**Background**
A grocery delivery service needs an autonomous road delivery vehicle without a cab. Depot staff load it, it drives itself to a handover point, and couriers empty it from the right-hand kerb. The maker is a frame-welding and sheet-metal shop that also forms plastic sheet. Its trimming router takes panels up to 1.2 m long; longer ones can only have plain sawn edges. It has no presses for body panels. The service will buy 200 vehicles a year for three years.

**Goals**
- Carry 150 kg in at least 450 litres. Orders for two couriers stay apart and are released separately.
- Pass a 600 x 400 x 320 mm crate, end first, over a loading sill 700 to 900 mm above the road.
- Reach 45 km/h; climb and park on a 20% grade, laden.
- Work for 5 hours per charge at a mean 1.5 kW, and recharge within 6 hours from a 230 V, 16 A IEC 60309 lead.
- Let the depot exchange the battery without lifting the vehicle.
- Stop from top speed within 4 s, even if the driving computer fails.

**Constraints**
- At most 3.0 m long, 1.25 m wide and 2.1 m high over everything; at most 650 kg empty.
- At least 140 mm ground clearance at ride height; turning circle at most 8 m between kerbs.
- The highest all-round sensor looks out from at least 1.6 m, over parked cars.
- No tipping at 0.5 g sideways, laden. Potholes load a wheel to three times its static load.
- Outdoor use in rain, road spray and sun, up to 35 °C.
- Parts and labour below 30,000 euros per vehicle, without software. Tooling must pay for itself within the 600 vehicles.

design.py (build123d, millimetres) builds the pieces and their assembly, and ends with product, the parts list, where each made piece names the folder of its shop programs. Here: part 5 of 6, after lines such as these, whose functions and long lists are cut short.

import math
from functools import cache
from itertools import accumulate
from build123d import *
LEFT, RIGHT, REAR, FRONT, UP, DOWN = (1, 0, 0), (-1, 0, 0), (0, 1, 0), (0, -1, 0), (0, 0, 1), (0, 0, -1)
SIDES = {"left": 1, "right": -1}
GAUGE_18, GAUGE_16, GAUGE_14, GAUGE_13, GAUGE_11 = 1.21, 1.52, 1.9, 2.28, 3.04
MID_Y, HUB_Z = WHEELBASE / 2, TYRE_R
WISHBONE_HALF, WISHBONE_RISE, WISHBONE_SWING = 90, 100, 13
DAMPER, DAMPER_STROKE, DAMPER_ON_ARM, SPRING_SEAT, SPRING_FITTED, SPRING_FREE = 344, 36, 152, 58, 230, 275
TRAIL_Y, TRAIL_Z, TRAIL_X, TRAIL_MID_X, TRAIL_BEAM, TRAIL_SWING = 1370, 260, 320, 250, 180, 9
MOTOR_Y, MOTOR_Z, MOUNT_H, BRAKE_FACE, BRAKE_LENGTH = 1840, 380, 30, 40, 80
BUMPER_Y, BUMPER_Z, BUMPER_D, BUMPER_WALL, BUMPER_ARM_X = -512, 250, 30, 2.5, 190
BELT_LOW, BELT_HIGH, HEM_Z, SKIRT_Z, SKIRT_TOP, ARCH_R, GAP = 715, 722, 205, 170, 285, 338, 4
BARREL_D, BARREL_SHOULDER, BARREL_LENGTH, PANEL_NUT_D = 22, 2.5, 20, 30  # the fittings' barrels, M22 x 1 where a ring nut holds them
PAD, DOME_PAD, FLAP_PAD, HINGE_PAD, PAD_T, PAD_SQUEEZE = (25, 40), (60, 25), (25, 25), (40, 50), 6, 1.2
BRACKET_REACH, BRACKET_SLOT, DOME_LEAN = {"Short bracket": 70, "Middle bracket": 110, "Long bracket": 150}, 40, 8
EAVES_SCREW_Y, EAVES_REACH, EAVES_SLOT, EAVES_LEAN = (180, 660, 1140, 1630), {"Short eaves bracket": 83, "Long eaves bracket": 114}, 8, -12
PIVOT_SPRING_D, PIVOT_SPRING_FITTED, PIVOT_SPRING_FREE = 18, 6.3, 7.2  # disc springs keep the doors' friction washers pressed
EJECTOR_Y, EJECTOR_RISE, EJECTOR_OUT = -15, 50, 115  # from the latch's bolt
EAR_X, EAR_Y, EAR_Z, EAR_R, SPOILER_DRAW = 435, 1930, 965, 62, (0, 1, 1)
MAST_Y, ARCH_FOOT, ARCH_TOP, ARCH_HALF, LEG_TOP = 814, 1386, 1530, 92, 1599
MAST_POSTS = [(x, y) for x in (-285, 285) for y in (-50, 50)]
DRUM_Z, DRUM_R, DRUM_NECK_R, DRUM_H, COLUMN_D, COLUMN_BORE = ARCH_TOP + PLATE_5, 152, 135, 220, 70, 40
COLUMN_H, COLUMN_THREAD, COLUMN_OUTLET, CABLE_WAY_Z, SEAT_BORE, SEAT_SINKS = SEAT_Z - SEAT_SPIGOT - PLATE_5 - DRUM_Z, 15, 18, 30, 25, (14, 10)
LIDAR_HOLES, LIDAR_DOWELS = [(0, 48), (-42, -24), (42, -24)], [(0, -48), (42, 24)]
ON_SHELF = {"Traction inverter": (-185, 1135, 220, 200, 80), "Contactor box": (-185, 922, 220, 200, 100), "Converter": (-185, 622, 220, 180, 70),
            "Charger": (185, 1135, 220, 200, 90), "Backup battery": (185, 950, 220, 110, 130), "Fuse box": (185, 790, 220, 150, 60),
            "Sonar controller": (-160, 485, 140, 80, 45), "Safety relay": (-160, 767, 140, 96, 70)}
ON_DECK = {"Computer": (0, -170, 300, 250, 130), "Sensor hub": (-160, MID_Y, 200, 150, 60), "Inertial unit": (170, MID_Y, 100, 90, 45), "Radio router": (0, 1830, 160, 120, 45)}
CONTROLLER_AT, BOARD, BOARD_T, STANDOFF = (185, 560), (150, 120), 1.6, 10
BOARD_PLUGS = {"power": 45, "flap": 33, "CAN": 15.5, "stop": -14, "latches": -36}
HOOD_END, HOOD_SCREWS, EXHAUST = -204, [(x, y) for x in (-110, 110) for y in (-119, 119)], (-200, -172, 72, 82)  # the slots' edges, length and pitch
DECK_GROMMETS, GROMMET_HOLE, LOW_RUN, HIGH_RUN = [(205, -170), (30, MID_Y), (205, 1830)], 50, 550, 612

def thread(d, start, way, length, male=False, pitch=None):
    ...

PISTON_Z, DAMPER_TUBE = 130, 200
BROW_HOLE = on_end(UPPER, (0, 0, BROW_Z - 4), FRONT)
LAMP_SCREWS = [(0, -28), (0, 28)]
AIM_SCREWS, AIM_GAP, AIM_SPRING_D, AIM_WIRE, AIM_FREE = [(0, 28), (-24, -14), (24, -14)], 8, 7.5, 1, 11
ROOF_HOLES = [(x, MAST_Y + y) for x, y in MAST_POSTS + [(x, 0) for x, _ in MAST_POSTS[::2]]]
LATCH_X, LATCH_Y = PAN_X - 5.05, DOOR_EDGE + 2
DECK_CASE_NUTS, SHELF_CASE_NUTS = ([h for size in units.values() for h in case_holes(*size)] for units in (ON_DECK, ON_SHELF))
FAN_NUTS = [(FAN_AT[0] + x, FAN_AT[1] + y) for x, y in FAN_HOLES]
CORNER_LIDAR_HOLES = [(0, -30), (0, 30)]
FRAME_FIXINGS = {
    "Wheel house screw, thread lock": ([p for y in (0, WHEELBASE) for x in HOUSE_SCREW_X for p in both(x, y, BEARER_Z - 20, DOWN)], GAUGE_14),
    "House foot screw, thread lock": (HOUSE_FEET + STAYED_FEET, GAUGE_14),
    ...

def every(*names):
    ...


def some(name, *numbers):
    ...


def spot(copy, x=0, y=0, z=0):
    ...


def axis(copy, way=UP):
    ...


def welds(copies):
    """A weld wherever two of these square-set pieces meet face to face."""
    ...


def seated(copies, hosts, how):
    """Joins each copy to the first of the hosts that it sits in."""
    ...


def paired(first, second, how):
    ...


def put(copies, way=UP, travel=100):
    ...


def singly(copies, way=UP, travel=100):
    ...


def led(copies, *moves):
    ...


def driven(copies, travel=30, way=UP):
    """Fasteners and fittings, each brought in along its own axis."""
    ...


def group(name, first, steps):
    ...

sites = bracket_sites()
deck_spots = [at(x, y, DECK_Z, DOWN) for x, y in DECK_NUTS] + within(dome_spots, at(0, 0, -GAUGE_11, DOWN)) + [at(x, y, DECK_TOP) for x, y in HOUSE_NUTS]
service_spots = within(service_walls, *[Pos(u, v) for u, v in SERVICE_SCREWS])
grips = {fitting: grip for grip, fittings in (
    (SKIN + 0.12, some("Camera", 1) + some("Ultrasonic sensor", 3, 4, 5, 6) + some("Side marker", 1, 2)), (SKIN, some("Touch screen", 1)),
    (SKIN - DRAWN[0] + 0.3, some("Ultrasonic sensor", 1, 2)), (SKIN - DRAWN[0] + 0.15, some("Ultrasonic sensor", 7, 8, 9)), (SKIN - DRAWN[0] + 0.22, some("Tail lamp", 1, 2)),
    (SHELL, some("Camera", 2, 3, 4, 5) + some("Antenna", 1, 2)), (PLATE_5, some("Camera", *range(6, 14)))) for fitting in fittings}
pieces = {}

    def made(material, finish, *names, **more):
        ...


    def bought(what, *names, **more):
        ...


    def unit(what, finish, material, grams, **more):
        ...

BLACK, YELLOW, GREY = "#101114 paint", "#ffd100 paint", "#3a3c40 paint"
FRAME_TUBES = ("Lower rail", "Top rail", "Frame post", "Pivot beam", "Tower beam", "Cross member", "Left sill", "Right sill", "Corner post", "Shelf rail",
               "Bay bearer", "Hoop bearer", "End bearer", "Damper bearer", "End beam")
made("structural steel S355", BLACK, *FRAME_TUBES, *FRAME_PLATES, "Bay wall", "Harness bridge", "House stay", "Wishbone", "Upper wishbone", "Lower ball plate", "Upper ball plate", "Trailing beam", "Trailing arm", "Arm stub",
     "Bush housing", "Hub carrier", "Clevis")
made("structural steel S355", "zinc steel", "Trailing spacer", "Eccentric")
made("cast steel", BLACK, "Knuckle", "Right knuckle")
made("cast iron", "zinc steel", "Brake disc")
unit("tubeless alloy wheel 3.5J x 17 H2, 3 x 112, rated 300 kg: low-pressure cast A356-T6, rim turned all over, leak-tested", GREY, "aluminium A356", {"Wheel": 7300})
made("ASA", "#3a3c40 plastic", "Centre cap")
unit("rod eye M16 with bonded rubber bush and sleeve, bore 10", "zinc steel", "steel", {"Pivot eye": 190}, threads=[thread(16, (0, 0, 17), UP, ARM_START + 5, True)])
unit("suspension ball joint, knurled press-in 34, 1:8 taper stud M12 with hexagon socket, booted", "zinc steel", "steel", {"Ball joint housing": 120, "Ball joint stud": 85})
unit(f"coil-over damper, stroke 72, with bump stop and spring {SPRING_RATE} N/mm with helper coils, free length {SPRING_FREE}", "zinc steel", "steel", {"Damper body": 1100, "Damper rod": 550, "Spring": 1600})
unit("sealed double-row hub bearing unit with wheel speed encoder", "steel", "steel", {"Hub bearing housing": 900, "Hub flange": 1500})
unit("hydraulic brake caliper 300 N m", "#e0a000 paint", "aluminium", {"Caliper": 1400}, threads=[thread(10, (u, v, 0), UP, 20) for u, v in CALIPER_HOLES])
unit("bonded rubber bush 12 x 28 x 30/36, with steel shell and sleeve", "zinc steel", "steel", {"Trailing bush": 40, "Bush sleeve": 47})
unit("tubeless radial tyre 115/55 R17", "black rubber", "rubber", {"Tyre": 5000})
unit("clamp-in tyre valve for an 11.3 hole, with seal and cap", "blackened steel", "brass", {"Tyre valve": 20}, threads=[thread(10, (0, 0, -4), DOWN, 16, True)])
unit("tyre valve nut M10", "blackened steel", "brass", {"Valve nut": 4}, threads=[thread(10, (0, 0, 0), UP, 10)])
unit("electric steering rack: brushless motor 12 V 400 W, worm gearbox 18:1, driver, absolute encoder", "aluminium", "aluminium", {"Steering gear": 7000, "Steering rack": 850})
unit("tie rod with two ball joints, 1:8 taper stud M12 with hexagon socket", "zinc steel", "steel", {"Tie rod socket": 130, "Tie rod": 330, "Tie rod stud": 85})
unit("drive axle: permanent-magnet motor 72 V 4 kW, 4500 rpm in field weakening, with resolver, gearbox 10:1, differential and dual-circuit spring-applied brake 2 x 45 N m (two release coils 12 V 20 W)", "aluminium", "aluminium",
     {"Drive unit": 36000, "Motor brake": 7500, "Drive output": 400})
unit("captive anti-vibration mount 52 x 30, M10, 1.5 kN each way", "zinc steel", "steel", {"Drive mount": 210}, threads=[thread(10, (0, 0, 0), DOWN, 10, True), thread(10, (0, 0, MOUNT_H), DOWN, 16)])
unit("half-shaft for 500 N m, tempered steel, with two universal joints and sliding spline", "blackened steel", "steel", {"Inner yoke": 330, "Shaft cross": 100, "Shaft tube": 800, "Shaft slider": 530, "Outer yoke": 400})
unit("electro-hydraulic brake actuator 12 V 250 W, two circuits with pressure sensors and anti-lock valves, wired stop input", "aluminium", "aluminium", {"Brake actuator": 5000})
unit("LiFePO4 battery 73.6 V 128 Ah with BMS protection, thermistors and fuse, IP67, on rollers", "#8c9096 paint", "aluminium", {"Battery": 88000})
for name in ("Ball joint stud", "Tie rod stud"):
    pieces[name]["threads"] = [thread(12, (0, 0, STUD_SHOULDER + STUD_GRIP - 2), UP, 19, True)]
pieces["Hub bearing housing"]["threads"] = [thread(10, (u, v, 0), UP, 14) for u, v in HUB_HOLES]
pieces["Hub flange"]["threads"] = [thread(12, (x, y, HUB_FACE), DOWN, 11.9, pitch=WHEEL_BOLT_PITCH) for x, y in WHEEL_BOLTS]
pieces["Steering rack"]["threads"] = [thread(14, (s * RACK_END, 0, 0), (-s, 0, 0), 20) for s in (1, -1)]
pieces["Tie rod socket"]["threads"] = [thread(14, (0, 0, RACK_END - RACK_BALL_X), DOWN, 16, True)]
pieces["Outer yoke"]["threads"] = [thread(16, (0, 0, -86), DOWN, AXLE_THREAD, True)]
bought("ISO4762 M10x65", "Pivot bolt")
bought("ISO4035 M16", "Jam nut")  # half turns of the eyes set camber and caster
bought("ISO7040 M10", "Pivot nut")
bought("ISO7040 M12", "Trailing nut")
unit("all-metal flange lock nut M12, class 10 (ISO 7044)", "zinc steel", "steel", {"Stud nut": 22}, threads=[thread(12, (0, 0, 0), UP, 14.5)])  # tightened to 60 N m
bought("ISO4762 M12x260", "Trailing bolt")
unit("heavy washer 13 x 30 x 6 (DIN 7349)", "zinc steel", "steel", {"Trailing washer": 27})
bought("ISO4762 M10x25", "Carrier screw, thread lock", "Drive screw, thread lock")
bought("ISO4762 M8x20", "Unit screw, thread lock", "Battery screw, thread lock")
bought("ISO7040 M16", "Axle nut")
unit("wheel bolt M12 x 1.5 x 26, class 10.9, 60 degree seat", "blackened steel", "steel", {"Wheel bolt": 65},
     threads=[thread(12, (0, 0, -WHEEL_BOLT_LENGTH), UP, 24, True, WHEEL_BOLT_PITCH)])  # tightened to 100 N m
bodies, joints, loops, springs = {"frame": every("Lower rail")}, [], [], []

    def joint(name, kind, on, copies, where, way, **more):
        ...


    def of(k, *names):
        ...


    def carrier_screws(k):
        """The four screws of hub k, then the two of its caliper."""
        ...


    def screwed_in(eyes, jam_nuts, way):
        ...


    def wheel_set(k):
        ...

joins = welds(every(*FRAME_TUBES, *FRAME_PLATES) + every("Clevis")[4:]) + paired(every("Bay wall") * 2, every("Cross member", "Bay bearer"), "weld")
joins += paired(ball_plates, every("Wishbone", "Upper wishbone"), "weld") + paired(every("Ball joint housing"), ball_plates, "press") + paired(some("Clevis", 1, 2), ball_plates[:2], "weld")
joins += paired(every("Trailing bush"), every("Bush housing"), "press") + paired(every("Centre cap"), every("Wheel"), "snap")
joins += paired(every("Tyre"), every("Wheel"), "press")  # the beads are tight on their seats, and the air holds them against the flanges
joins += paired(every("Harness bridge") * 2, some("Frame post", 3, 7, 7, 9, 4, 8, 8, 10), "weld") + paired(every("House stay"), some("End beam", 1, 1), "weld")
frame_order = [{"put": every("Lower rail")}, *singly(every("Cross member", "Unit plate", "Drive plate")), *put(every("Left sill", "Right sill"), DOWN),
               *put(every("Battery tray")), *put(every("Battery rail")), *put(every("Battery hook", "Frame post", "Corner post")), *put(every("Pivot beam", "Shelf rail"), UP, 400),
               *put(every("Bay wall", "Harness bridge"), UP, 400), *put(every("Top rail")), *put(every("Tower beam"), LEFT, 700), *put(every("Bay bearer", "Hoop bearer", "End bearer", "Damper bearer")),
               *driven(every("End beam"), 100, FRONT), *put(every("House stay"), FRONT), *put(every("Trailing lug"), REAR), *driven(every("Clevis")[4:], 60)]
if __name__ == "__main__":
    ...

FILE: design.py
    gear_order = [*put(every("Steering gear", "Steering rack"), LEFT, 600), *put(every("Brake actuator"), LEFT, 600), *driven(every("Unit screw, thread lock")),
                  *driven(every("Drive mount")), *led(every("Drive unit", "Motor brake", "Drive output"), (0, 0, 60), (-600, 0, 0)), *driven(every("Drive screw, thread lock"), 260),
                  *put(every("Battery"), RIGHT, 800), *driven(every("Battery screw, thread lock"))]
    wheel_order, COIL_OVER = [], ("Damper body", "Damper rod", "Spring")

    for (side, s), k in zip(SIDES.items(), (1, 2)):
        out, r = (s, 0, 0), k + 2
        lower, upper, knuckle, trailing = (f"{side} {part}" for part in ("lower wishbone", "upper wishbone", "knuckle", "trailing arm"))
        casting = every("Knuckle", "Right knuckle")[k - 1:k]
        lower_eyes, upper_eyes, lower_nuts, upper_nuts = (some(name, n, n + 4) for name in ("Pivot eye", "Jam nut") for n in (k, r))
        joint(lower, "hinge", "frame", of(k, "Wishbone", "Lower ball plate", "Ball joint housing", "Clevis", "Pivot bolt", "Pivot nut") + lower_eyes + lower_nuts,
              spot(f"Pivot eye-{k}"), (0, -s, 0), range=[-WISHBONE_SWING, WISHBONE_SWING])
        joint(upper, "hinge", "frame", of(r, "Ball joint housing") + of(k, "Upper wishbone", "Upper ball plate") + upper_eyes + upper_nuts, spot(f"Pivot eye-{r}"), (0, -s, 0))
        joint(knuckle, "ball", lower, casting + of(k, "Hub bearing housing", "Caliper", "Tie rod stud") + some("Ball joint stud", k, r) + some("Stud nut", k, r, k + 4)
              + carrier_screws(k), spot(f"Ball joint stud-{k}"), UP)
        joins += paired(some("Ball joint stud", k, r) + of(k, "Tie rod stud"), casting * 3, "press")
        joint(f"{side} tie rod", "ball", "steering", of(k, "Tie rod"), spot(f"Tie rod socket-{k}"), out)
        joint(f"{side} front wheel", "hinge", knuckle, wheel_set(k), spot(f"Hub flange-{k}"), LEFT)
        loops += [{"type": "ball", "between": [upper, knuckle], "at": spot(f"Ball joint stud-{r}"), "axis": UP},
                  {"type": "ball", "between": [f"{side} tie rod", knuckle], "at": spot(f"Tie rod stud-{k}"), "axis": UP}]

        weldment = of(k, "Trailing beam", "Trailing arm", "Arm stub", "Hub carrier") + some("Bush housing", k, r) + of(r, "Clevis")
        joins += [w for w in welds(weldment) if {w[0].split("-")[0], w[1].split("-")[0]} not in ({"Bush housing", "Trailing arm"}, {"Clevis", "Arm stub"})]
        joint(trailing, "hinge", "frame", weldment + some("Trailing bush", k, r) + of(r, "Pivot bolt", "Pivot nut", "Hub bearing housing", "Caliper") + carrier_screws(r),
              spot(f"Bush housing-{k}"), LEFT, range=[-TRAIL_SWING, TRAIL_SWING])
        joint(f"{side} rear wheel", "hinge", trailing, wheel_set(r) + of(k, "Outer yoke", "Axle nut"), spot(f"Hub flange-{r}"), LEFT)
        inner, outer = some("Shaft cross", k, r)
        joint(f"{side} drive output", "hinge", "frame", of(k, "Drive output", "Inner yoke"), spot(f"Drive output-{k}", z=50), LEFT)
        joint(f"{side} inner cross", "hinge", f"{side} drive output", [inner], spot(inner), axis(inner, LEFT))
        joint(f"{side} half-shaft", "hinge", f"{side} inner cross", of(k, "Shaft tube"), spot(inner), axis(inner, REAR))
        joint(f"{side} spline", "slide", f"{side} half-shaft", of(k, "Shaft slider"), spot(inner, z=130), out)
        joint(f"{side} outer cross", "hinge", f"{side} spline", [outer], spot(outer), axis(outer, REAR))
        loops += [{"between": [f"{side} outer cross", f"{side} rear wheel"], "at": spot(outer, x), "axis": axis(outer, LEFT)} for x in (-20, 20)]

        for end, n, arm in (("front", k, lower), ("rear", r, trailing)):
            body, piston, tube = f"{side} {end} damper", f"{side} {end} damper rod", f"Damper body-{n}"
            joint(body, "hinge", arm, of(n, "Damper body", "Spring"), spot(tube), axis(tube, REAR))
            joint(piston, "slide", body, of(n, "Damper rod"), spot(tube, z=PISTON_Z), axis(tube))
            loops.append({"between": [piston, "frame"], "at": spot(tube, z=DAMPER), "axis": axis(tube, REAR)})
            springs.append({"copy": f"Spring-{n}", "from": [body, spot(tube, z=SPRING_SEAT)], "to": [piston, spot(tube, z=SPRING_SEAT + SPRING_FITTED)]})
            wheel_order += group(f"wheel {n}", of(n, "Wheel"), driven(of(n, "Tyre valve"), 40) + driven(of(n, "Valve nut"), 40) + put(of(n, "Tyre"), out, 150))
            wheel_order += put([f"@wheel {n}"], out, 200)

        gear_order += group(lower, of(k, "Wishbone"), singly(of(k, "Lower ball plate", "Clevis")) + put(of(k, "Ball joint housing", "Ball joint stud"), DOWN)
                            + screwed_in(lower_eyes, lower_nuts, (-s, 0, 0)))
        gear_order += group(upper, of(k, "Upper wishbone"), put(of(k, "Upper ball plate"), DOWN) + put(of(r, "Ball joint housing", "Ball joint stud"))
                            + screwed_in(upper_eyes, upper_nuts, (-s, 0, 0)))
        gear_order += group(knuckle, casting, put(of(k, "Hub bearing housing", "Hub flange"), out) + driven(carrier_screws(k)[:4]) + put(of(k, "Brake disc"), out)
                            + put(of(k, "Caliper"), REAR) + driven(carrier_screws(k)[4:]))
        gear_order += group(trailing, of(k, "Trailing beam"), driven(some("Bush housing", k, r)) + put(of(k, "Trailing arm"), REAR) + singly(of(k, "Arm stub", "Hub carrier"), out)
                            + put(of(r, "Clevis")) + driven(of(k, "Trailing bush", "Bush sleeve"), 40) + put(of(k, "Trailing spacer"), (-s, 0, 0), 200)
                            + driven(of(r, "Trailing bush", "Bush sleeve"), 40))
        gear_order += [*put(of(k, *COIL_OVER), out, 400), *driven(of(k + 4, "Pivot bolt"), 67), *put([f"@{lower}"], DOWN, 150),
                       *led(of(k, "Pivot bolt"), (0, 67, 0), (200 * s, 0, 0)), *[step for bolt in some("Pivot bolt", k + 8, k + 12) for step in led([bolt], Vector(axis(bolt)) * 67, (0, 0, -80))],
                       *driven(some("Pivot nut", k, k + 4, k + 8, k + 12), 15), *put(of(k, "Tie rod socket", "Tie rod", "Tie rod stud"), out, 400),
                       *led([f"@{knuckle}"], (0, 0, 40), (300 * s, 0, 0)), *led(of(k, "Stud nut"), (0, 0, 20), (-15 * s, 0, 0), (0, 80, 0), (0, 0, 200)),
                       *put(of(k + 4, "Stud nut"), UP, 200), *led([f"@{upper}"], (0, 0, 85), (400 * s, 0, 0)),
                       *[step for bolt in some("Pivot bolt", r + 8, r + 12) for step in led([bolt], Vector(axis(bolt)) * 67, (0, 0, 60), (0, -110, 0))],
                       *driven(some("Pivot nut", r + 8, r + 12), 15), *led(of(r, "Stud nut"), (0, 0, -20), (-15 * s, 0, 0), (0, 80, 0), (0, 0, 200)),
                       *led([f"@{trailing}"], (0, 10, 0), (0, 0, -250)), *put(some("Trailing washer", k, r), DOWN), *driven(of(k, "Eccentric"), 20),
                       *led(of(r, "Eccentric"), (-20 * s, 0, 0), (0, 0, 150)),
                       *put(of(k, "Trailing bolt"), out, 270), *led(of(k, "Trailing nut"), (-30 * s, 0, 0), (0, 0, 150)),
                       *led(of(r, *COIL_OVER), (0, -70, 0), (250 * s, 0, 0)), *led(some("Pivot bolt", r, r + 4), (-70 * s, 0, 0), (0, -120, 0)), *driven(some("Pivot nut", r, r + 4), 15),
                       *put(of(k, "Inner yoke", "Shaft tube", "Shaft slider", "Outer yoke") + [inner, outer], out, 500),
                       *put(of(r, "Hub bearing housing", "Hub flange"), out), *driven(carrier_screws(r)[:4]), *put(of(k, "Axle nut"), out), *put(of(r, "Brake disc"), out),
                       *put(of(r, "Caliper"), REAR), *driven(carrier_screws(r)[4:])]
    wheel_order += driven(every("Wheel bolt"), 80) + driven(every("Centre cap"))

    drives = [{"joint": "steering", "by": ["Steering gear-1", "Steering rack-1"], "rated": 3500, "peak": 5000, "speed": 60}]
    drives += [{"joint": f"{side} rear wheel", "by": ["Drive unit-1", f"Drive output-{k}"], "rated": 100, "peak": 240, "speed": 2700, "brake": True} for side, k in zip(SIDES, (1, 2))]
    rolls = {"along": FRONT, "wheels": [[f"{side} {end} wheel", f"Tyre-{k + n}"] for end, n in (("front", 0), ("rear", 2)) for side, k in zip(SIDES, (1, 2))]}

    # ------------------------------------------------------------ body, sensors and electrics
    QUARTERS = ("Left front quarter", "Right front quarter", "Left rear quarter", "Right rear quarter")
    HOOP_TUBES = ("Hoop sole", "Hoop post", "Hinge post", "Latch post", "Cant rail", "Roof bow", "Ridge rail")
    BRACKETS = ("Dome bracket", *sorted([*BRACKET_REACH, *EAVES_REACH]))
    made("ASA", YELLOW, "Front fascia", "Rear fascia", inside="#2a2b2e plastic")
    made("ASA", YELLOW, *QUARTERS, "Left hatch", "Right hatch", "Charging flap")
    made("ASA", BLACK, "Lamp panel", "Nose", "Tail", "Roof", "Left flank", "Pillar", "Front door", "Rear door")
    made("ASA", "#2a2b2e plastic", "Front valance", "Rear valance", "Left skirt", "Right skirt", "Fixed skirt", "Front seam strip", "Rear seam strip", "Left gutter",
         "Front door pan", "Rear door pan", "Left hatch pan", "Right hatch pan")
    made("HDPE", "#c9cbcd plastic", "Front cargo box", "Rear cargo box")
    made("ASA", "#101114 plastic", "Left lamp bezel", "Right lamp bezel", "Spoiler", "Mast leg cover", "Side pod", "Drum half", "Controller cover")
    made("ASA", "#ffd100 plastic", "Pod cap", "Left ear", "Right ear")
    made("ASA", "#55585e plastic", "Pod base", "Pod lid")
    made("PA12", BLACK, "Brow hood", "Nose camera hood", "Tail camera hood")
    made("PA12", YELLOW, "Badge")
    made("aluminium 5052-H32", "aluminium", "Deck", *BRACKETS, "Nose stay", "Tail stay", "Service cover", "Air hood", "Camera carrier")
    made("aluminium 5052-H32", BLACK, "Front wheel house", "Rear wheel house", "Mast arch")
    made("aluminium 6061-T6", "aluminium", *HOOP_TUBES, "Outrigger", "Mast plate", "Door frame")
    made("aluminium 6061-T6", "black anodised aluminium", "Mast post", "Mast column", "Lidar seat")
    made("structural steel S355", BLACK, "Bumper bar", "Bumper arm", "Pod arm", "Gooseneck")
    made("mild steel S235", BLACK, "Inlet bracket")
    made("galvanised steel DX51D", "zinc steel", "Shelf")
    made("stainless steel 304", "stainless steel", "Keeper")
    made("FR4", "#1f6b3a plastic", "Controller board")
    unit("round LED headlamp 92 mm, 12 V 20 W", "chrome", "PC", {"Headlamp": 320}, threads=[thread(4, (u, v, 0), UP, 13) for u, v in AIM_SCREWS])
    unit(f"compression spring, wire {AIM_WIRE}, outside {AIM_SPRING_D}, ground ends, free length {AIM_FREE}", "zinc steel", "spring steel", {"Aiming spring": 0.5})
    unit("round LED position and turn lamp 82 mm, 12 V 4 W", "#eef0fa plastic", "PC", {"Signal lamp": 160}, threads=[thread(4, (u, v, 0), UP, 13) for u, v in LAMP_SCREWS])
    unit("LED side marker lamp 12 V 1 W", "#e07a10 plastic", "PC", {"Side marker": 18})
    unit("LED tail, stop and turn lamp 96 mm, 12 V 4 W", "#c01818 plastic", "PC", {"Tail lamp": 140})
    unit("self-adhesive reflector 48 x 8", "#ffd100 plastic", "acrylic", {"Brow reflector": 2})
    unit("ultrasonic parking sensor 12 V", YELLOW, "PC", {"Ultrasonic sensor": 18})
    unit("sealed GMSL2 camera module 12 V 2 W, M22 barrel", "#23262e plastic", "aluminium", {"Camera": 35})
    unit("sealed GMSL2 camera module 12 V 2 W, plain 22 mm barrel", "#23262e plastic", "aluminium", {"Hood camera": 35})
    unit("GNSS and mobile radio antenna", "#6a6e74 plastic", "ASA", {"Antenna": 400})
    unit("emergency stop button 22 mm, two NC contacts", "#d01818 plastic", "PA6", {"Stop button": 40, "Stop button nut": 3})
    unit("sealed 8 inch touch screen 12 V 6 W", "#1b2230 plastic", "glass", {"Touch screen": 450})
    unit("waterproof speaker with amplifier 12 V 10 W", "black plastic", "ABS", {"Speaker": 220})
    unit("self-adhesive foam gasket 152 x 86 x 6", "black rubber", "foam", {"Speaker gasket": 6})
    unit("self-adhesive closed-cell EPDM gasket 207 x 142 x 2", "black rubber", "foam", {"Cover gasket": 2})
    unit("split cable entry seal 115 x 25 x 10, slit for 16 leads", "black rubber", "rubber EPDM", {"Cable seal": 31})
    unit("push-in pressure vent 6 with PTFE membrane", "black rubber", "TPE", {"Cover vent": 1})
    unit("self-adhesive closed-cell EPDM block 24 x 48 x 490, cut to the flank", "black rubber", "foam", {"Front post seal": 60})

    unit("self-adhesive closed-cell EPDM block 24 x 47 x 490, cut to the flank", "black rubber", "foam", {"Rear post seal": 59})
    unit("self-adhesive closed-cell EPDM block 24 x 48 x 490, cut to the flank and notched", "black rubber", "foam", {"Inlet post seal": 56})
    unit("soft EPDM foam door seal 10 x 11, 3 kPa at a quarter squeeze", "black rubber", "foam", {"Door seal": 120})
    unit("extruded EPDM drain channel 34 x 17 with sealing lip, cut 1.8 m long, with end plugs and two spouts for 10 mm hose", "black rubber", "rubber EPDM", {"Right gutter": 750})
    for name, (u, v) in (("Bonding pad", PAD), ("Dome pad", DOME_PAD), ("Flap pad", FLAP_PAD), ("Hinge pad", HINGE_PAD)):
        unit(f"structural polyurethane body adhesive, 2.5 MPa, bead {u} x {v} x {PAD_T}", "dark grey rubber", "rubber", {name: round(0.0012 * u * v * PAD_T)})
    unit("snap-in panel stud M6 x 10, pin 8, with thread lock", "zinc steel", "steel", {"Stay stud": 10}, threads=[thread(6, (0, 0, 0), DOWN, 10, True)])
    unit("rubber socket 14 x 2.3 for an 8 mm panel stud", "black rubber", "rubber EPDM", {"Stay grommet": 2})
    for name, size, grams in (("Belt seal", "70 x 8, 6.2 m", 400), ("Left nose seal", "28 x 14", 33), ("Left tail seal", "28 x 14", 33), ("Right nose seal", "28 x 4", 10),
                              ("Right tail seal", "28 x 4", 10), ("Front roof seal", "7 x 3", 2), ("Rear roof seal", "7 x 3", 2), ("Front pillar seal", "22 x 4", 8), ("Rear pillar seal", "22 x 4", 8),
                              ("Sill seal", "14 x 9", 35), ("Left hatch seal", "3 x 5", 3), ("Right hatch seal", "3 x 5", 4)):
        unit(f"self-adhesive closed-cell EPDM strip {size}, cut for the {name.lower()}", "black rubber", "foam", {name: grams})
    unit("membrane grommet 50 x 3 for many leads, IP65", "black rubber", "rubber EPDM", {"Grommet": 8})
    unit("membrane grommet 50 x 1.2 for many leads, IP65", "black rubber", "rubber EPDM", {"Wall grommet": 7})
    unit("rubber grommet 30 x 4.8", "black rubber", "rubber EPDM", {"Arch grommet": 4})
    unit("rubber grommet 30 x 9.5", "black rubber", "rubber EPDM", {"Plate grommet": 6})
    unit("membrane grommet 25 x 4", "black rubber", "rubber EPDM", {"Roof grommet": 3})
    unit("structural polyurethane body adhesive, 2.5 MPa, bead 19 x 1.5, 410 long", "dark grey rubber", "rubber", {"Left skirt tape": 14})
    unit("structural polyurethane body adhesive, 2.5 MPa, bead 19 x 1.5, 800 long", "dark grey rubber", "rubber", {"Right skirt tape": 27})
    unit("penny washer M6 x 30 with a bonded sealing face", "zinc steel", "steel", {"Cargo box washer": 8})
    unit("slam latch with sprung bolt, release motor 12 V 10 W, sprung door ejector 40 N, door switch and lever for a release cable", "zinc steel", "steel", {"Latch": 420, "Latch bolt": 35, "Latch ejector": 30})
    unit("Bowden release cable with T-handle and M10 panel bush", "#d01818 plastic", "steel", {"Release pull": 60}, threads=[thread(10, (0, 0, 0), UP, 16, True)])
    bought("ISO4035 M10", "Release nut")
    unit("concealed torque hinge 3.5 N m with 90 degree stop and quick-release pin", "stainless steel", "stainless steel 304", {"Hinge base": 95, "Hinge leaf": 90})
    unit("concealed torque hinge 0.4 N m with stops at 0 and 90 degrees", "stainless steel", "stainless steel 304", {"Flap hinge base": 95, "Flap hinge leaf": 50})
    unit("quarter-turn cam lock M22 with key and detent", "blackened steel", "zinc", {"Lock body": 45, "Lock plug": 25})
    pieces["Lock body"]["threads"], pieces["Lock plug"]["threads"] = [thread(22, (0, 0, 0), DOWN, 22, True)], [thread(4, (0, 0, -25.4), UP, 10)]
    unit("panel nut M22 x 1, steel", "zinc steel", "steel", {"Lock nut": 10}, threads=[thread(22, (0, 0, 0), UP, 5)])
    unit("offset lock cam 90 long, for an 8 mm square", "zinc steel", "steel", {"Lock cam": 85})
    unit("rubber cam buffer 40 x 10", "black rubber", "rubber EPDM", {"Cam buffer": 3})
    unit("wide washer M4 x 12 (ISO 7093)", "zinc steel", "steel", {"Cam washer": 1})
    unit("flanged charging inlet IEC 60309, 230 V 16 A, two poles and earth", "black plastic", "PA6", {"Charging inlet": 120})
    unit("sealed reed switch M8, normally open, 0.5 A, IP67", "black plastic", "PA6-GF30", {"Flap switch": 5}, threads=[thread(8, (0, 0, 0), DOWN, 12, True)])
    bought("ISO4035 M8", "Flap switch nut")
    bought("MAGNET 6x3", "Flap magnet")
    unit("angled ring terminal M6 for 2.5 mm2", "zinc steel", "copper", {"Earth lug": 4})
    unit("safety contact strip with two NC channels, for bonding to a 30 mm bar", "#8b8e93 rubber", "rubber EPDM", {"Contact strip": 700})
    unit("16-line lidar 12 V 9 W", "aluminium", "aluminium", {"Corner lidar": 220, "Corner lidar window": 480, "Corner lidar cap": 120})
    unit("64-line lidar 12 V 22 W", "#d9dbdf paint", "aluminium", {"Roof lidar": 500, "Roof lidar window": 750, "Roof lidar cap": 270})
    unit("77 GHz radar 12 V 5 W", "black plastic", "PBT-GF30", {"Radar": 200})
    unit("horn 12 V 36 W", "black paint", "steel", {"Horn": 250})
    unit("fan 120 x 25, 12 V 6 W, IP68", "black plastic", "PBT-GF30", {"Fan": 180})
    unit("louvred fan filter 120 with mat, IP54", "black plastic", "PA6", {"Air filter": 50})
    unit("high-pressure fan 120 x 38, 12 V 36 W, 380 m3/h, 360 Pa, with speed signal, IP68", "black plastic", "PBT-GF30", {"Blower": 400})
    unit("duct flange for a 120 fan, spigot 116", "aluminium", "aluminium", {"Filter spigot": 80})
    unit("washable pleated air filter 130 x 200, 0.5 m2, rubber neck 116 with hose clip", "dark grey rubber", "rubber", {"Filter cartridge": 450})
    for name, what, grams in (("Traction inverter", "traction inverter 72 V 150 A with field weakening", 4800), ("Contactor box", "contactor box 72 V 200 A with mirror contact, fuses, precharge and service switch", 3800),
                              ("Converter", "DC converter 72 V to 12 V 1500 W", 3600), ("Charger", "isolated charger 230 V to 84 V 2000 W with input fuse 16 A and thermal cut-out", 4800),
                              ("Backup battery", "LiFePO4 backup battery 12.8 V 30 Ah with BMS protection and thermistor", 3900), ("Fuse box", "fuse and relay box 12 V 150 A, CAN", 1200),
                              ("Sonar controller", "controller for 12 ultrasonic sensors 12 V 5 W, CAN", 300),
                              ("Safety relay", "safety relay 12 V 4 W, ISO 13849 category 3: two supplies, two test-pulsed input channels, enable input, monitored force-guided contacts 6 A, "
                                               "two instant and two delayed", 700),
                              ("Computer", "driving computer 12 V 350 W with finned case, to 85 C", 9500), ("Sensor hub", "Ethernet switch and camera hub 12 V 25 W", 1600),
                              ("Inertial unit", "GNSS receiver with inertial sensor 12 V 4 W", 450), ("Radio router", "dual 5G router 12 V 12 W", 800)):
        unit(f"{what}, IP65", "#8c9096 paint", "aluminium", {name: grams})
    for d, length, grams in ((6, 12, 4), (10, 18, 9)):
        unit(f"thin-head knurled rivet nut M{d}", "zinc steel", "steel", {f"Rivet nut M{d}": grams}, threads=[thread(d, (0, 0, 0), DOWN, length)])
    pieces["Corner lidar window"]["finish"], pieces["Roof lidar window"]["finish"] = "#0c0e12 plastic", "#16306e plastic"
    pieces["Corner lidar"]["threads"] = [thread(6, (x, y, 0), UP, 9) for x, y in CORNER_LIDAR_HOLES]
    pieces["Roof lidar"]["threads"] = [thread(6, (x, y, 0), UP, 9) for x, y in LIDAR_HOLES]
    pieces["Computer"]["threads"] = [thread(4, (x, y, ON_DECK["Computer"][4]), DOWN, 10) for x, y in HOOD_SCREWS]
    pieces["Stop button"]["threads"] = [thread(22, (0, 0, 0), DOWN, 16, True)]
    pieces["Stop button nut"].update(bought="panel nut M22 x 1", threads=[thread(22, (0, 0, 0), UP, 5)])
    for name in ("Camera", "Ultrasonic sensor", "Side marker", "Tail lamp", "Antenna", "Touch screen"):
        pieces[name]["threads"] = [thread(BARREL_D, (0, 0, -BARREL_SHOULDER), DOWN, BARREL_LENGTH - BARREL_SHOULDER, True)]
    unit("self-locking slotted ring nut M22 x 1", "black plastic", "PA6-GF30", {"Panel nut": 2}, threads=[thread(BARREL_D, (0, 0, 0), UP, 5)])
    unit("self-adhesive foam ring 33 x 49 x 8", "black rubber", "foam", {"Lens seal": 1})
    unit("self-adhesive closed-cell EPDM block 70 x 12 x 130", "black rubber", "foam", {"Hood cheek": 12})
    bought("ISO4026 M4x8", "Hood set screw, thread lock")
    bought("INSERT M4x8", "Hood insert")
    bought("ISO7380 M6x16", *FRAME_FIXINGS, "Bracket screw, thread lock", "Keeper screw, thread lock", "Cargo box screw, thread lock", "Drum screw, thread lock")
    bought("ISO7380 M6x12", "Case screw, thread lock", "Dome screw, thread lock", "Service screw, thread lock")
    bought("ISO7380 M6x50", "House spacer screw, thread lock")
    unit("aluminium spacer 6.6 x 20 x 40", "aluminium", "aluminium", {"House spacer": 30})
    bought("ISO4762 M4x10", "Lamp screw, thread lock", "Inlet screw, thread lock", "Hood screw, thread lock")
    bought("ISO4762 M4x8", "Cover screw, thread lock", "Cam screw, thread lock")
    bought("ISO4762 M4x45", "Fan screw, thread lock")
    bought("ISO4762 M4x50", "Blower screw, thread lock")
    bought("ISO4762 M4x16", "Filter screw, thread lock")
    bought("ISO4762 M4x20", "Aiming screw, thread lock")
    bought("ISO4762 M6x16", "Door stop screw, thread lock", "Column screw, thread lock")
    bought("ISO4762 M6x25", "Seat screw, thread lock")
    bought("ISO4762 M6x35", "Pod screw, thread lock")
    bought("ISO4762 M6x40", "Head screw, thread lock")
    bought("ISO4762 M8x20", "Mast screw, thread lock")
    bought("ISO4762 M8x70", "Door pivot bolt")
    bought("ISO4762 M10x25", "Frame screw, thread lock")
    bought("ISO7045 M3x6", "Board screw, thread lock")
    bought("ISO7380 M8x30", "Door screw, thread lock")
    bought("ISO7089 M8", "Door washer")
    unit("steel spacer 8.4 x 15 x 4", "zinc steel", "steel", {"Door spacer": 4})
    unit("stainless steel spacer 6.4 x 12 x 24", "stainless steel", "stainless steel 304", {"Pod spacer": 15})
    unit("PTFE-lined wrapped bush 8 x 10 x 15 (ISO 3547)", "bronze", "phosphor bronze", {"Door pivot bush": 3})
    bought("ISO7040 M8", "Door pivot nut")
    bought("NYLON M8", "Friction washer")
    unit(f"disc spring stack, three nested pairs 18 x 8.2 x 1 (EN 16983), zinc flake, free length {PIVOT_SPRING_FREE}", "zinc steel", "spring steel", {"Door pivot spring": 9})
    bought("ISO2338 4x10", "Lidar dowel")
    bought("STUD M6x16", "Earth stud")
    bought("ISO7040 M6", "Earth nut")
    bought("CLINCH M6", "Clinch nut M6")
    bought("CLINCH M4", "Clinch nut M4")
    bought("STANDOFF M3x10", "Standoff")

    def bonded(host, *copies):
        return [[c, f"{host}-1", "glue"] for c in copies]

    nuts, small_nuts, domes = every("Clinch nut M6"), every("Clinch nut M4"), every("Dome bracket")
    deck_nuts, shelf_nuts = nuts[:len(deck_spots)] + small_nuts[:len(FAN_NUTS)], nuts[len(deck_spots):-2]
    wall_nuts, fan_screws, filter_screws = small_nuts[len(FAN_NUTS):-2], every("Fan screw, thread lock"), every("Filter screw, thread lock")
    inlet_inserts = nuts[-2:] + small_nuts[-2:] + every("Earth stud")
    deck_case_screws, shelf_case_screws = every("Case screw, thread lock")[:len(DECK_CASE_NUTS)], every("Case screw, thread lock")[len(DECK_CASE_NUTS):]
    brackets, pads, leaf_pads = every(*BRACKETS[1:]), every("Dome pad", "Bonding pad"), every("Hinge pad", "Flap pad")
    stays, stay_grommets = every("Nose stay", "Tail stay"), every("Stay grommet")
    nose_seals, tail_seals = every("Left nose seal", "Right nose seal"), every("Left tail seal", "Right tail seal")
    cameras, sonars = some("Camera", 1) + every("Hood camera") + every("Camera")[1:], every("Ultrasonic sensor")
    set_screws, hood_inserts = every("Hood set screw, thread lock"), every("Hood insert")

    def nuts_of(fittings):
        return some("Panel nut", *[list(grips).index(fitting) + 1 for fitting in fittings])

    def fitted(fittings):
        return driven(fittings) + driven(nuts_of(fittings), 20)

    joins += welds(every(*HOOP_TUBES, "Mast plate")) + paired(every("Outrigger"), every("Hinge post") * 2, "weld")
    joins += [["Inlet bracket-1", "Corner post-3", "weld"], ["Contact strip-1", "Bumper bar-1", "glue"]]
    joins += [[c, "Inlet bracket-1", "press"] for c in inlet_inserts] + [["Filter cartridge-1", "Filter spigot-1", "clamp"]]
    joins += [[arm, "Bumper bar-1", "weld"] for arm in every("Bumper arm")] + [[dowel, "Lidar seat-1", "press"] for dowel in every("Lidar dowel")]
    box_nuts, drum_nuts = every("Rivet nut M6")[-4 - len(service_spots):-4], every("Rivet nut M6")[-4:]
    joins += paired(box_nuts + drum_nuts, every("Front cargo box", "Rear cargo box") * 8 + every("Drum half") * 2, "crimp")
    rivet_nuts = seated(every("Rivet nut M10", "Rivet nut M6")[:-len(box_nuts + drum_nuts)], every(*FRAME_TUBES, *HOOP_TUBES), "crimp")
    upper_nuts = [nut for nut, host, _ in rivet_nuts if host.startswith(HOOP_TUBES)]
    joins += rivet_nuts + [[c, "Deck-1", "press"] for c in deck_nuts] + [[c, "Shelf-1", "press"] for c in shelf_nuts + every("Standoff")]
    joins += paired(wall_nuts, sorted(every("Bay wall") * 8), "press")
    joins += paired(pads, stays + domes + brackets, "glue") + paired(pads, every("Nose", "Tail") + [f"{site[1]}-1" for site in sites], "glue")
    joins += paired(stay_grommets, every("Nose stay", "Nose stay", "Tail stay", "Tail stay"), "press") + paired(stay_grommets, every("Stay stud"), "snap")
    joins += paired(leaf_pads, every("Hinge leaf", "Flap hinge leaf"), "glue")
    joins += paired(leaf_pads, every("Left skirt", "Left skirt", "Right skirt", "Right skirt", "Charging flap"), "glue")
    joins += bonded("Front fascia", *every("Lamp panel", "Front valance")) + bonded("Lamp panel", *every("Left lamp bezel", "Right lamp bezel", "Badge"))
    joins += bonded("Rear fascia", "Rear valance-1") + bonded("Left rear quarter", "Fixed skirt-1")
    joins += bonded("Roof", *every("Front seam strip", "Rear seam strip", "Left gutter", "Right gutter")) + bonded("Left flank", "Left gutter-1")
    joins += bonded("Pillar", "Speaker gasket-1") + bonded("Speaker", "Speaker gasket-1") + bonded("Camera carrier", *every("Lens seal"))
    joins += paired(every("Front post seal", "Rear post seal", "Inlet post seal"), some("Corner post", 1, 2, 4, 3), "glue") + bonded("Charging flap", "Flap magnet-1")
    joins += bonded("Shelf", "Cover gasket-1") + bonded("Cover gasket", "Cable seal-1") + bonded("Air hood", *every("Hood cheek")) + [["Cover vent-1", "Controller cover-1", "press"]]
    joins += bonded("Deck", "Belt seal-1") + bonded("Belt seal", "Sill seal-1") + bonded("Nose", *nose_seals) + bonded("Tail", *tail_seals)
    joins += bonded("Roof", *every("Front roof seal", "Rear roof seal")) + bonded("Pillar", *every("Front pillar seal", "Rear pillar seal"))
    joins += bonded("Nose", "Brow hood-1", "Nose camera hood-1") + bonded("Brow hood", "Brow reflector-1")
    joins += bonded("Tail", *every("Left ear", "Right ear", "Spoiler", "Tail camera hood"))
    joins += paired(hood_inserts, every("Nose camera hood", "Brow hood", "Tail camera hood"), "press")
    for first, second in (("Side pod", "Mast leg cover"), ("Pod cap", "Corner lidar cap"), ("Pod lid", "Pod cap")):
        joins += paired(every(first), every(second), "glue")
    joins += paired(every("Door seal", "Door frame", "Front door", "Rear door"), every("Front door pan", "Rear door pan") * 3, "glue")
    joins += paired(every("Door pivot bush"), every("Gooseneck"), "press")
    # Grommets are squeezed into their holes, and then held by the sheet's edge in their groove
    joins += paired(every("Grommet", "Wall grommet"), every("Deck") * 3 + some("Bay wall", 1, 1, 2, 2) + every("Harness bridge"), "press")
    joins += paired(every("Arch grommet", "Plate grommet", "Roof grommet"), every("Mast arch", "Mast arch", "Mast plate") + every("Roof") * len(ROOF_HOLES), "press")

    stops, followers, door_order, hatch_order = [], [], [], []
    for k, end in ((1, "Front"), (2, "Rear")):
        door, latch, away = f"{end.lower()} door", f"{end.lower()} latch", 2 * k - 3
        necks, screws, stop_screws = some("Gooseneck", k, k + 2), every("Door screw, thread lock", "Keeper screw, thread lock")[k - 1::2], some("Door stop screw, thread lock", k, k + 2)
        bushes, spacers, washers = (every(name)[k - 1::2] for name in ("Door pivot bush", "Door spacer", "Door washer"))
        joint(latch, "slide", "frame", of(k, "Latch bolt"), spot(f"Latch-{k}", y=20), (0, -away, 0), range=[0, 15])
        joint(door, "hinge", "frame", every(f"{end} door", f"{end} door pan") + of(k, "Door frame", "Keeper", "Door seal") + necks + bushes + spacers + washers + screws + stop_screws, spot(necks[0]), (0, 0, -away),
              range=[0, 90], after={latch: 15}, holds_by=[f"Friction washer-{k}", necks[0]])  # swung by hand; the nuts set the disc springs to 7 N m of friction at each pivot
        pin = f"Latch ejector-{k}"
        joint(f"{door} ejector", "slide", "frame", [pin], spot(pin, z=-50), RIGHT, range=[0, round(spot(pin, z=4)[0] - LATCH_X + EJECTOR_OUT)])
        followers.append({"joint": f"{door} ejector", "between": [pin, f"{end} door pan-1"], "toward": 1})
        stops.append({"joint": door, "at": 90, "between": [stop_screws[0], f"Outrigger-{k}"]})
        drives.append({"joint": latch, "by": of(k, "Latch", "Latch bolt"), "rated": 100, "peak": 150, "speed": 30})
        door_order += group(door, every(f"{end} door pan"), singly(of(k, "Door frame") + every(f"{end} door"), RIGHT) + put(spacers, LEFT) + put(necks + of(k, "Keeper", "Door seal"), LEFT)
                            + put(bushes, UP, 30) + driven(washers) + driven(screws + stop_screws, 35))
        door_order += led([f"@{door}"], (0, 18 * away, 0), (-500, 0, 0))
    door_order += put(every("Friction washer")[4:], UP, 20)
    door_order += [step for name in ("Door pivot spring", "Door pivot nut") for k, away in enumerate((-1, 1))
                   for step in led(every(name)[k::2], (0, 0, -2), (15, 30 * away, 0), (0, 0, 20), (-200, 0, 0))] + driven(every("Door pivot bolt"), 80)
    for (side, s), k in zip(SIDES.items(), (1, 2)):
        hatch, lock, panel, skirt = f"{side} hatch", f"{side} lock", f"{side.title()} hatch", f"{side.title()} skirt"
        leaves = some("Hinge leaf", 2 * k - 1, 2 * k)
        joins += bonded(panel, f"{skirt} tape-1", f"{panel} seal-1", f"{panel} pan-1") + bonded(skirt, f"{skirt} tape-1") + [[*of(k, "Cam buffer", "Lock cam"), "glue"]]
        cam_set = of(k, "Lock cam", "Cam buffer", "Cam washer", "Cam screw, thread lock")
        joint(hatch, "hinge", "frame", every(panel, f"{panel} seal", f"{panel} pan", skirt, f"{skirt} tape") + of(k, "Lock body", "Lock nut") + leaves + leaf_pads[2 * k - 2:2 * k], spot(leaves[0]), (0, s, 0),
              range=[0, 90], after={lock: 90}, holds_by=of(2 * k, "Hinge base", "Hinge leaf"))
        joint(lock, "hinge", hatch, of(k, "Lock plug") + cam_set, spot(f"Lock cam-{k}"), axis(f"Lock cam-{k}"), range=[0, 90], holds_by=of(k, "Lock body", "Lock plug"))
        hatch_order += group(f"{side} cam", cam_set[:1], driven(cam_set[1:2]))
        hatch_order += group(hatch, every(panel), put(every(f"{panel} seal"), (s, 0, 0)) + singly(every(f"{panel} pan", f"{skirt} tape", skirt), (-s, 0, 0)) + driven(of(k, "Lock body", "Lock plug"), 40) + driven(of(k, "Lock nut"))
                             + put([f"@{side} cam"], axis(cam_set[0], DOWN), 40) + driven(cam_set[2:3]) + driven(cam_set[3:])) + put([f"@{hatch}"], (s, 0, 0))
    joint("charging flap", "hinge", "frame", every("Charging flap", "Flap magnet", "Flap hinge leaf") + leaf_pads[4:], spot("Flap hinge leaf-1"), UP, range=[0, 90],
          holds_by=every("Flap hinge base", "Flap hinge leaf"))

    def hung(some_brackets):
        screws = dict(zip(brackets, every("Bracket screw, thread lock")))
        return driven(some_brackets, 200, LEFT) + [step for c in some_brackets for step in led([screws[c]], Vector(axis(screws[c])) * 68, Vector(axis(c, LEFT)) * 200)]

    upper_brackets = [bracket for bracket in brackets if spot(bracket)[2] > BELT_HIGH]
    frame_order += put(every("Inlet bracket"), LEFT) + driven([nut for nut, _, _ in rivet_nuts if nut not in upper_nuts], 20)
    electrics_order = [
        *driven(every("Wall grommet", "Radar"), 20), *put(every("Horn"), FRONT), *driven(every("Beam screw, thread lock"), 20), *driven(inlet_inserts[:-1], 10),
        *put(every("Flap switch"), LEFT), *driven(every("Flap switch nut"), 15),
        *put(every("Earth stud", "Charging inlet"), LEFT), *driven(every("Inlet screw, thread lock")), *singly(every("Earth lug", "Earth nut"), RIGHT, 30),
        *driven(wall_nuts, 10), *driven(every("Air filter")), *driven(every("Fan"), 40), *driven(fan_screws + filter_screws, 50),
        *group("shelf", every("Shelf"), driven(shelf_nuts) + put(every("Standoff"), DOWN) + put(every(*ON_SHELF, "Controller board")) + driven(every("Board screw, thread lock"))
               + singly(every("Cover gasket", "Cable seal", "Controller cover")) + driven(every("Cover vent") + shelf_case_screws)), *put(["@shelf"], RIGHT, 900), *driven(every("Shelf screw, thread lock"), 50),
        *group("air hood", every("Air hood"), put(every("Hood cheek"), DOWN)),
        *group("deck", every("Deck"), driven(deck_nuts) + put(every("Grommet", *ON_DECK, "Pod arm", "Blower")) + driven(deck_case_screws, 50) + singly(["Filter spigot-1", "@air hood"], UP, 150)
               + driven(every("Blower screw, thread lock", "Hood screw, thread lock"), 55) + put(every("Filter cartridge")) + put(every("Release pull"), DOWN) + put(every("Release nut"))),
        *put(["@deck"]), *driven(every("Deck screw, thread lock")),
        *driven(domes, 200, LEFT), *driven(every("Dome screw, thread lock")),
        *hung([bracket for bracket in brackets if bracket not in upper_brackets]), *put(every("Belt seal"), UP, 200),
        *group("upper frame", every("Hoop sole"), put(every("Hoop post", "Hinge post", "Latch post")) + put(every("Cant rail")) + put(every("Roof bow")) + put(every("Ridge rail", "Mast plate"))
               + put(every("Outrigger"), RIGHT) + driven(upper_nuts, 20)), *put(["@upper frame"], UP, 200), *driven(every("Frame screw, thread lock")[:8]),
        *[step for k, box in enumerate(every("Front cargo box", "Rear cargo box")) for step in group(f"box {k + 1}", [box], driven(box_nuts[k::2], 20, DOWN))],
        *[step for k in (1, 2) for step in led([f"@box {k}"], (0, 0, 8), (-900, 0, 0))],
        *[step for name in ("Cargo box washer", "Cargo box screw, thread lock") for step in led(every(name), (0, 0, 150), (-800, 0, 0))], *put(every("Plate grommet")),
        *put(every("Latch", "Latch bolt", "Latch ejector"), RIGHT), *driven(every("Latch screw, thread lock"))]
    skin_order = [
        *hung(upper_brackets), *driven(every("Stay stud")), *[step for k, stay in enumerate(stays) for step in group(f"stay {k + 1}", [stay], put(stay_grommets[2 * k:2 * k + 2]))],
        *singly(["@stay 1", "@stay 2"]), *driven(pads),
        *[step for k, s in ((1, 1), (2, -1)) for step in led(of(k, "Front wheel house", "Rear wheel house"), (0, 0, -25), (300 * s, 0, 0)) + put(some("House spacer", k, k + 2), (s, 0, 0))
          + led(every("Wheel house screw, thread lock", "House spacer screw, thread lock")[k - 1::2], (0, 0, -55), (200 * s, 0, 0))],
        *driven(every("House foot screw, thread lock")),
        *[step for k in range(1, 5) for step in put(of(k, "Hinge base", "Hinge leaf"), axis(f"Hinge base-{k}", LEFT))], *put(every("Flap hinge base", "Flap hinge leaf"), LEFT),
        *driven(every("Hinge screw, thread lock")), *driven(leaf_pads),
        *group("roof", every("Roof"), put(every("Front seam strip", "Rear seam strip"), DOWN) + put(every("Left gutter", "Right gutter"), DOWN)
               + put(every("Roof grommet", "Front roof seal", "Rear roof seal"))), *put(["@roof"]),
        *[step for k in (0, 1) for step in group(f"drum {k + 1}", of(k + 1, "Drum half"), driven(drum_nuts[k::2]))],
        *group("mast", every("Mast arch"), put(every("Arch grommet")) + put(every("Mast post"), DOWN) + driven(every("Mast screw, thread lock")[:4]) + put(every("Mast column")) + driven(every("Column screw, thread lock"))
               + put(every("Camera carrier"), UP, 200) + fitted(cameras[8:]) + driven(every("Lens seal"))
               + put(every("Lidar seat")) + driven(every("Head screw, thread lock", "Lidar dowel"), 60) + put(every("Roof lidar", "Roof lidar window", "Roof lidar cap"))
               + [step for screw, (x, y) in zip(every("Seat screw, thread lock"), LIDAR_HOLES) for step in led([screw], (0, 0, -60), (math.copysign(150, x), math.copysign(150, y), 0))]
               + [step for k in (1, 2) for step in put([f"@drum {k}"], axis(f"Drum half-{k}", REAR), 200)]
               + driven(every("Mast leg cover"), 300, LEFT) + driven(every("Cover screw, thread lock", "Drum screw, thread lock"), 80)),
        *put(["@mast"], UP, 200), *driven(every("Mast screw, thread lock")[4:], 60),
        *put(every("Left flank"), LEFT, 200), *put(every("Sill seal"), RIGHT),
        *group("pillar", every("Pillar"), singly(every("Speaker gasket", "Speaker", "Front pillar seal", "Rear pillar seal"), LEFT) + driven(every("Touch screen"), 80)
               + driven(nuts_of(every("Touch screen")))), *put(["@pillar"], RIGHT, 200),
        *[step for k in (1, 2) for step in group(f"side pod {k}", of(k, "Side pod"), fitted([cameras[k + 5], f"Antenna-{k}"])) + put([f"@side pod {k}"], UP, 300)],
        *[step for name in ("Service cover", "Service screw, thread lock") for way in (FRONT, REAR) for step in led([c for c in every(name) if tuple(axis(c)) == way], Vector(way) * 300, (-800, 0, 0))],
        *put(every("Friction washer")[:4], UP, 20), *door_order,
        *group("nose", every("Nose"), put(every("Brow hood", "Nose camera hood"), FRONT) + driven(cameras[1:3] + every("Brow reflector")) + driven(hood_inserts[:2], 20) + driven(set_screws[:2], 20)
               + put(nose_seals, REAR, 400)), *put(["@nose"], FRONT, 500),
        *[step for (side, s), camera in zip(SIDES.items(), cameras[4:6])
          for step in group(f"{side} ear", every(f"{side.title()} ear"), driven([camera]) + led(nuts_of([camera]), Vector(axis(camera)) * -20, (-200 * s, 0, 0)))],
        *group("tail", every("Tail"), put(tail_seals, FRONT, 400) + singly(["@left ear", "@right ear", "Tail camera hood-1"], REAR, 200)
               + put(every("Spoiler"), SPOILER_DRAW) + driven(cameras[3:4] + every("Stop button"), 50)
               + driven(hood_inserts[2:], 20) + driven(set_screws[2:], 20) + driven(every("Stop button nut"), 50)), *put(["@tail"], REAR, 500),
        *driven(every("Front post seal", "Rear post seal", "Inlet post seal"), 60, LEFT), *hatch_order,
        *[step for k, panel in enumerate(QUARTERS) for step in group(panel.lower(), every(panel), fitted([sonars[k + 2], *every("Side marker")[k:k + 1]]))],
        *group("flap", every("Charging flap"), driven(every("Flap magnet"))), *put(every("Fixed skirt"), LEFT), *singly([f"@{panel.lower()}" for panel in (*QUARTERS[::2], "flap")], LEFT),
        *singly([f"@{panel.lower()}" for panel in QUARTERS[1::2]], RIGHT),
        *group("front end", every("Lamp panel"), put(every("Left lamp bezel", "Right lamp bezel", "Badge"), FRONT) + put(every("Aiming spring"), FRONT) + put(every("Headlamp", "Signal lamp"), FRONT)
               + driven(every("Lamp screw, thread lock", "Aiming screw, thread lock")) + put(every("Front fascia"), FRONT, 500) + put(every("Front valance"), REAR, 500)
               + fitted(cameras[:1] + sonars[:2])), *put(["@front end"], FRONT, 600),
        *group("rear end", every("Rear fascia"), put(every("Rear valance"), FRONT, 500) + fitted(sonars[6:] + every("Tail lamp"))), *put(["@rear end"], REAR, 600),
        *put(every("Pod base"), UP, 150), *put(every("Pod spacer")), *put(every("Corner lidar", "Corner lidar window", "Corner lidar cap")),
        *driven(every("Pod screw, thread lock"), 40), *put(every("Pod cap")), *put(every("Pod lid")),
        *group("bumper", every("Bumper bar"), put(every("Bumper arm"), REAR) + put(every("Contact strip"), FRONT)), *put(["@bumper"], FRONT, 300),
        *driven(every("Frame screw, thread lock")[8:], 100)]

    # ------------------------------------------------------------ wiring and brake lines
    # 72 V rail, 150 A, on pairs of 35 mm2 leads: battery > contactor > inverter (three 25 mm2 phases and the resolver of the drive motor); converter and charger on 2 x 6 mm2,
    # from fused taps ahead of the contactor.
    # Inlet, 230 V 10 A > charger. The inlet's earth pin has its own wire to a stud on the frame; the 72 V rail is isolated from both.
    # 12 V rail, 125 A, on pairs of 35 mm2 leads: converter and backup battery > fuse box > steering (40 A), brake actuator (25 A), computer (40 A), controller (10 A), safety relay (2 x 5 A),
    # hub, router, sonar controller, and through its relays the lamps, the horn and the two fans of the power bay.
    # Controller: CAN 1 to the computer and the sonar controller, CAN 2 to steering and brake actuator, CAN 3 to inverter, contactor box, BMS, charger and fuse box. Logic, enable line
    # and each latch have their own fuse, and a watchdog turns all outputs off if the program hangs.
    # Stop circuit, category 1 of IEC 60204-1: the safety relay pulses two channels, each through one contact of the stop button and one of the bumper's strip, and so finds a cut, bridged
    # or crossed lead. The controller's enable reaches it through the reed switch of the charging flap. When a channel or the enable falls, it opens the contactor and the stop line at once:
    # without the bus the brake actuator ramps the calipers to 4 m/s2, 65% at the front and under anti-lock, and the vehicle stands within 3.5 s, still steered. The motor brake's first
    # circuit follows after 5 s; alone it cannot lock the wheels on a dry road, and stops the vehicle in 6 s if the calipers have failed. The second follows after 15 s, to park.
    # The relay checks its own contacts and the contactor's before each start, and the controller reads back its three outputs.
    # The brake actuator reads the four wheel encoders, and the sonar controller the nine ultrasonic sensors.
    # The computer feeds and reads the front cameras, corner lidars, front radar and its blower; the hub the mast, rear cameras, rear radar, screen, speaker and inertial unit.
    cables, taken = [], {}
    POWER_UNITS = ("Contactor box", "Traction inverter", "Converter", "Charger", "Backup battery")

    def cable(d, *corners, moving=None, finish="black rubber"):
        """Straight runs with rounded corners. With moving = (body, n) that body carries the first n corners, and a free loop follows."""
        points, (body, carried) = [Vector(*c) for c in corners], moving or ("frame", 0)
        runs = [b - a for a, b in zip(points, points[1:])]
        room = [run.length * (0.48 if 0 < k < len(runs) - 1 else 0.95) for k, run in enumerate(runs)]
        stations = [(0, points[0], runs[0])]
        for k in range(1, len(runs)):
            cut = min(6 * d, room[k - 1], room[k])
            stations += [(k, points[k] - runs[k - 1].normalized() * cut, runs[k - 1])] * (k != carried)
            stations += [(k, points[k] + runs[k].normalized() * cut, runs[k])] * (k != carried - 1)
        stations.append((len(runs), points[-1], runs[-1]))
        cables.append({"d": d, "finish": finish,
                       "through": [[body if k < carried else "frame", [round(v, 2) for v in p], [round(v, 4) for v in way.normalized()]] for k, p, way in stations]})

    def lane(key, rows, pitch):
        """The next free place in a bundle or a socket, from the middle outward."""
        taken[key] = k = taken.get(key, -1) + 1
        column = k // rows
        return pitch * ((column + 1) // 2 * (1 if column % 2 else -1) - 0.5 * (rows == 4)), pitch * (k % rows - (rows - 1) / 2)

    def terminal(name):
        if name in BOARD_PLUGS:
            return Vector(spot("Controller board-1", 1 - BOARD[0] / 2, BOARD_PLUGS[name] + lane(name, 1, 3)[0], BOARD_T + 3))
        u, v = lane(name, 2, 13) if name in POWER_UNITS else lane(name, 3, 8)
        return Vector(spot(f"{name}-1", {**ON_SHELF, **ON_DECK}[name][2] / 2 + 12, u, 28 + v))

    def behind(copy, depth=BARREL_LENGTH, run=25):
        return spot(copy, z=-depth), spot(copy, z=-depth - run)

    def riser(k, *heights):
        u, v = lane(k, 4, 6)
        return [(DECK_GROMMETS[k][0] + u, DECK_GROMMETS[k][1] + v, z) for z in heights]

    def trunk(y, name, z=LOW_RUN):
        """Along the middle of the vehicle from y to a unit on the shelf, or to the hub above it."""
        (u, v), end = lane((z, y > MID_Y), 4, 6), terminal(name)
        if name == "Sensor hub":
            return (u, y, z + v), (u, MID_Y + math.copysign(150, y - MID_Y), z + v), *riser(1, z + v, end.Z), end
        return (u, y, z + v), (u, end.Y, z + v), (u, end.Y, end.Z), end

    def down_to(name, z):
        end = terminal(name)
        ahead = end + Vector(axis(f"{name}-1", LEFT)) * 60
        return (ahead.X, ahead.Y, z), ahead, end

    def up_to(name, k):
        end = terminal(name)
        return *riser(k, LOW_RUN, end.Z), end

    def down_mast(s, name, high=None):
        u, v = lane(("mast", s), 3, 4.5)
        x, y, z = s * MAST_POSTS[-1][0] + u, MAST_Y + v, DRUM_Z + CABLE_WAY_Z + s * u
        return *([(x, y, high)] if high else [(75 * s, y, z), (170 * s, y, z), (x, y, 1440)]), (x, y, 1000), *down_to(name, 880)

    ORANGE, NOSE_RUN, TAIL_RUN = "#e06010 rubber", -255, 2020
    for y, z in ((175, 605), (205, 620)):
        cable(12, spot("Battery-1", -330, y, 145), spot("Battery-1", -400, y, 145), (-400, MID_Y + y, z), *down_to("Contactor box", z), finish=ORANGE)
    cable(5, spot("Battery-1", -330, 222, 160), spot("Battery-1", -380, 222, 160), (-380, MID_Y + 222, 590), *trunk(MID_Y + 222, "CAN", 590))
    for d, first, second in (*[(12, "Contactor box", "Traction inverter"), (12, "Converter", "Fuse box"), (12, "Backup battery", "Fuse box")] * 2,
                             (12, "Contactor box", "Converter"), (12, "Contactor box", "Charger"), (6, "Fuse box", "power"), (5, "Fuse box", "Sonar controller"), (5, "Safety relay", "stop"),
                             *[(5, name, "Safety relay") for name in ("Contactor box", "Fuse box", "Fuse box")],
                             *[(5, name, "CAN") for name in ("Contactor box", "Traction inverter", "Charger", "Fuse box", "Sonar controller")]):
        a, b, x = terminal(first), terminal(second), lane("aisle", 3, 13)[0]
        cable(d, a, (x, a.Y, a.Z), (x, b.Y, b.Z), b, finish=ORANGE if first == "Contactor box" and d > 5 else "black rubber")
    for x in (-185, -165, -145):
        cable(10, (x, MOTOR_Y - 35, MOTOR_Z + 125), (x, MOTOR_Y - 35, 605), *trunk(1600, "Traction inverter", HIGH_RUN), finish=ORANGE)
    cable(5, *[(x, MOTOR_Y - 35, z) for x, z in ((-278, MOTOR_Z + 15), (-305, MOTOR_Z + 15), (-305, 590))], *trunk(1660, "Traction inverter", HIGH_RUN))
    for x in (-20, 20):
        cable(5, spot("Motor brake-1", x, 40, BRAKE_LENGTH), *[spot("Motor brake-1", x, y, BRAKE_LENGTH + 50) for y in (40, 195)], *trunk(1660, "Safety relay", HIGH_RUN))
    cable(4, *behind("Flap switch-1", 12, 60), (180, 1375, 615), *trunk(1375, "flap", HIGH_RUN))
    cable(9, *behind("Charging inlet-1", 40, 90), (150, 1390, 605), *trunk(1390, "Charger", HIGH_RUN), finish=ORANGE)

    cable(3.5, *[spot("Charging inlet-1", 0, -12, z) for z in (-40, -70)], *[spot("Earth lug-1", 0, 12, z) for z in (70 - GAUGE_11, 12)], finish="#8fbf1f plastic")  # earth, green and yellow
    unit_leads = [(12, "Fuse box", -8), (5, "CAN", 3), (4, "Safety relay", 10)]
    for d, name, u in unit_leads[:2]:
        cable(d, spot("Steering gear-1", u - 30, 190, 45), spot("Steering gear-1", u - 30, 230, 45), *trunk(130, name, HIGH_RUN))
    for d, name, u in unit_leads:
        cable(d, spot("Brake actuator-1", u, -58, 80), spot("Brake actuator-1", u, -98, 80), *trunk(175, name, HIGH_RUN))
    for d, name in ((6, "Fuse box"), (6, "Fuse box"), (5, "CAN"), (5, "Sensor hub")):
        cable(d, *up_to("Computer", 0)[::-1], (190, NOSE_RUN, LOW_RUN), *trunk(NOSE_RUN, name))
    for name in ("Fuse box", "Sensor hub"):
        cable(5, *up_to("Radio router", 2)[::-1], *trunk(DECK_GROMMETS[2][1], name))
    cable(5, *up_to("Sensor hub", 1)[::-1][:2], (*DECK_GROMMETS[1], 640), *down_to("Fuse box", 560))
    cable(5, terminal("Inertial unit"), terminal("Sensor hub"))
    cable(4, spot("Blower-1", -60, -30, 18), terminal("Computer"))
    cable(5, *behind("Touch screen-1", run=40), *down_to("Sensor hub", 900))
    cable(4, *behind("Speaker-1", 30, 40), *down_to("Sensor hub", 860))
    cable(5, spot("Roof lidar-1"), (0, MAST_Y, DRUM_Z + CABLE_WAY_Z), *down_mast(1, "Sensor hub"))
    cable(4, spot("Horn-1", 25, -14, 80), spot("Horn-1", 25, 30, 80), *trunk(NOSE_RUN, "Fuse box"))
    cable(4, *[(BUMPER_ARM_X, y, z) for y, z in ((-483, BUMPER_Z + 18), (-470, BUMPER_Z + 9), (-410, BUMPER_Z + 9), (-410, 440))], (150, NOSE_RUN, LOW_RUN), *trunk(NOSE_RUN, "Safety relay"))
    cable(5, *behind("Stop button-1", 40), *riser(2, 900, LOW_RUN), *trunk(DECK_GROMMETS[2][1], "Safety relay"))
    cable(4, spot("Radar-1", 44, 18, 14), spot("Radar-1", 70, 18, 14), (70, -394, 450), (160, -350, LOW_RUN), *up_to("Computer", 0))
    cable(4, spot("Radar-2", 44, 18, 14), spot("Radar-2", 70, 18, 14), (-70, 2034, 480), *trunk(TAIL_RUN, "Sensor hub"))
    cable(4, *behind(cameras[0]), (160, -350, LOW_RUN), *up_to("Computer", 0))
    cable(4, *behind(cameras[1]), *down_to("Computer", 900))
    cable(4, spot(cameras[2], z=-20), (BROW_HOLE * Pos(0, 0, -30)).position, *down_to("Computer", 900))
    cable(4, *behind(cameras[3]), *riser(2, 900, LOW_RUN), *trunk(DECK_GROMMETS[2][1], "Sensor hub"))
    cable(4, *behind(sonars[8]), *trunk(TAIL_RUN, "Sonar controller"))
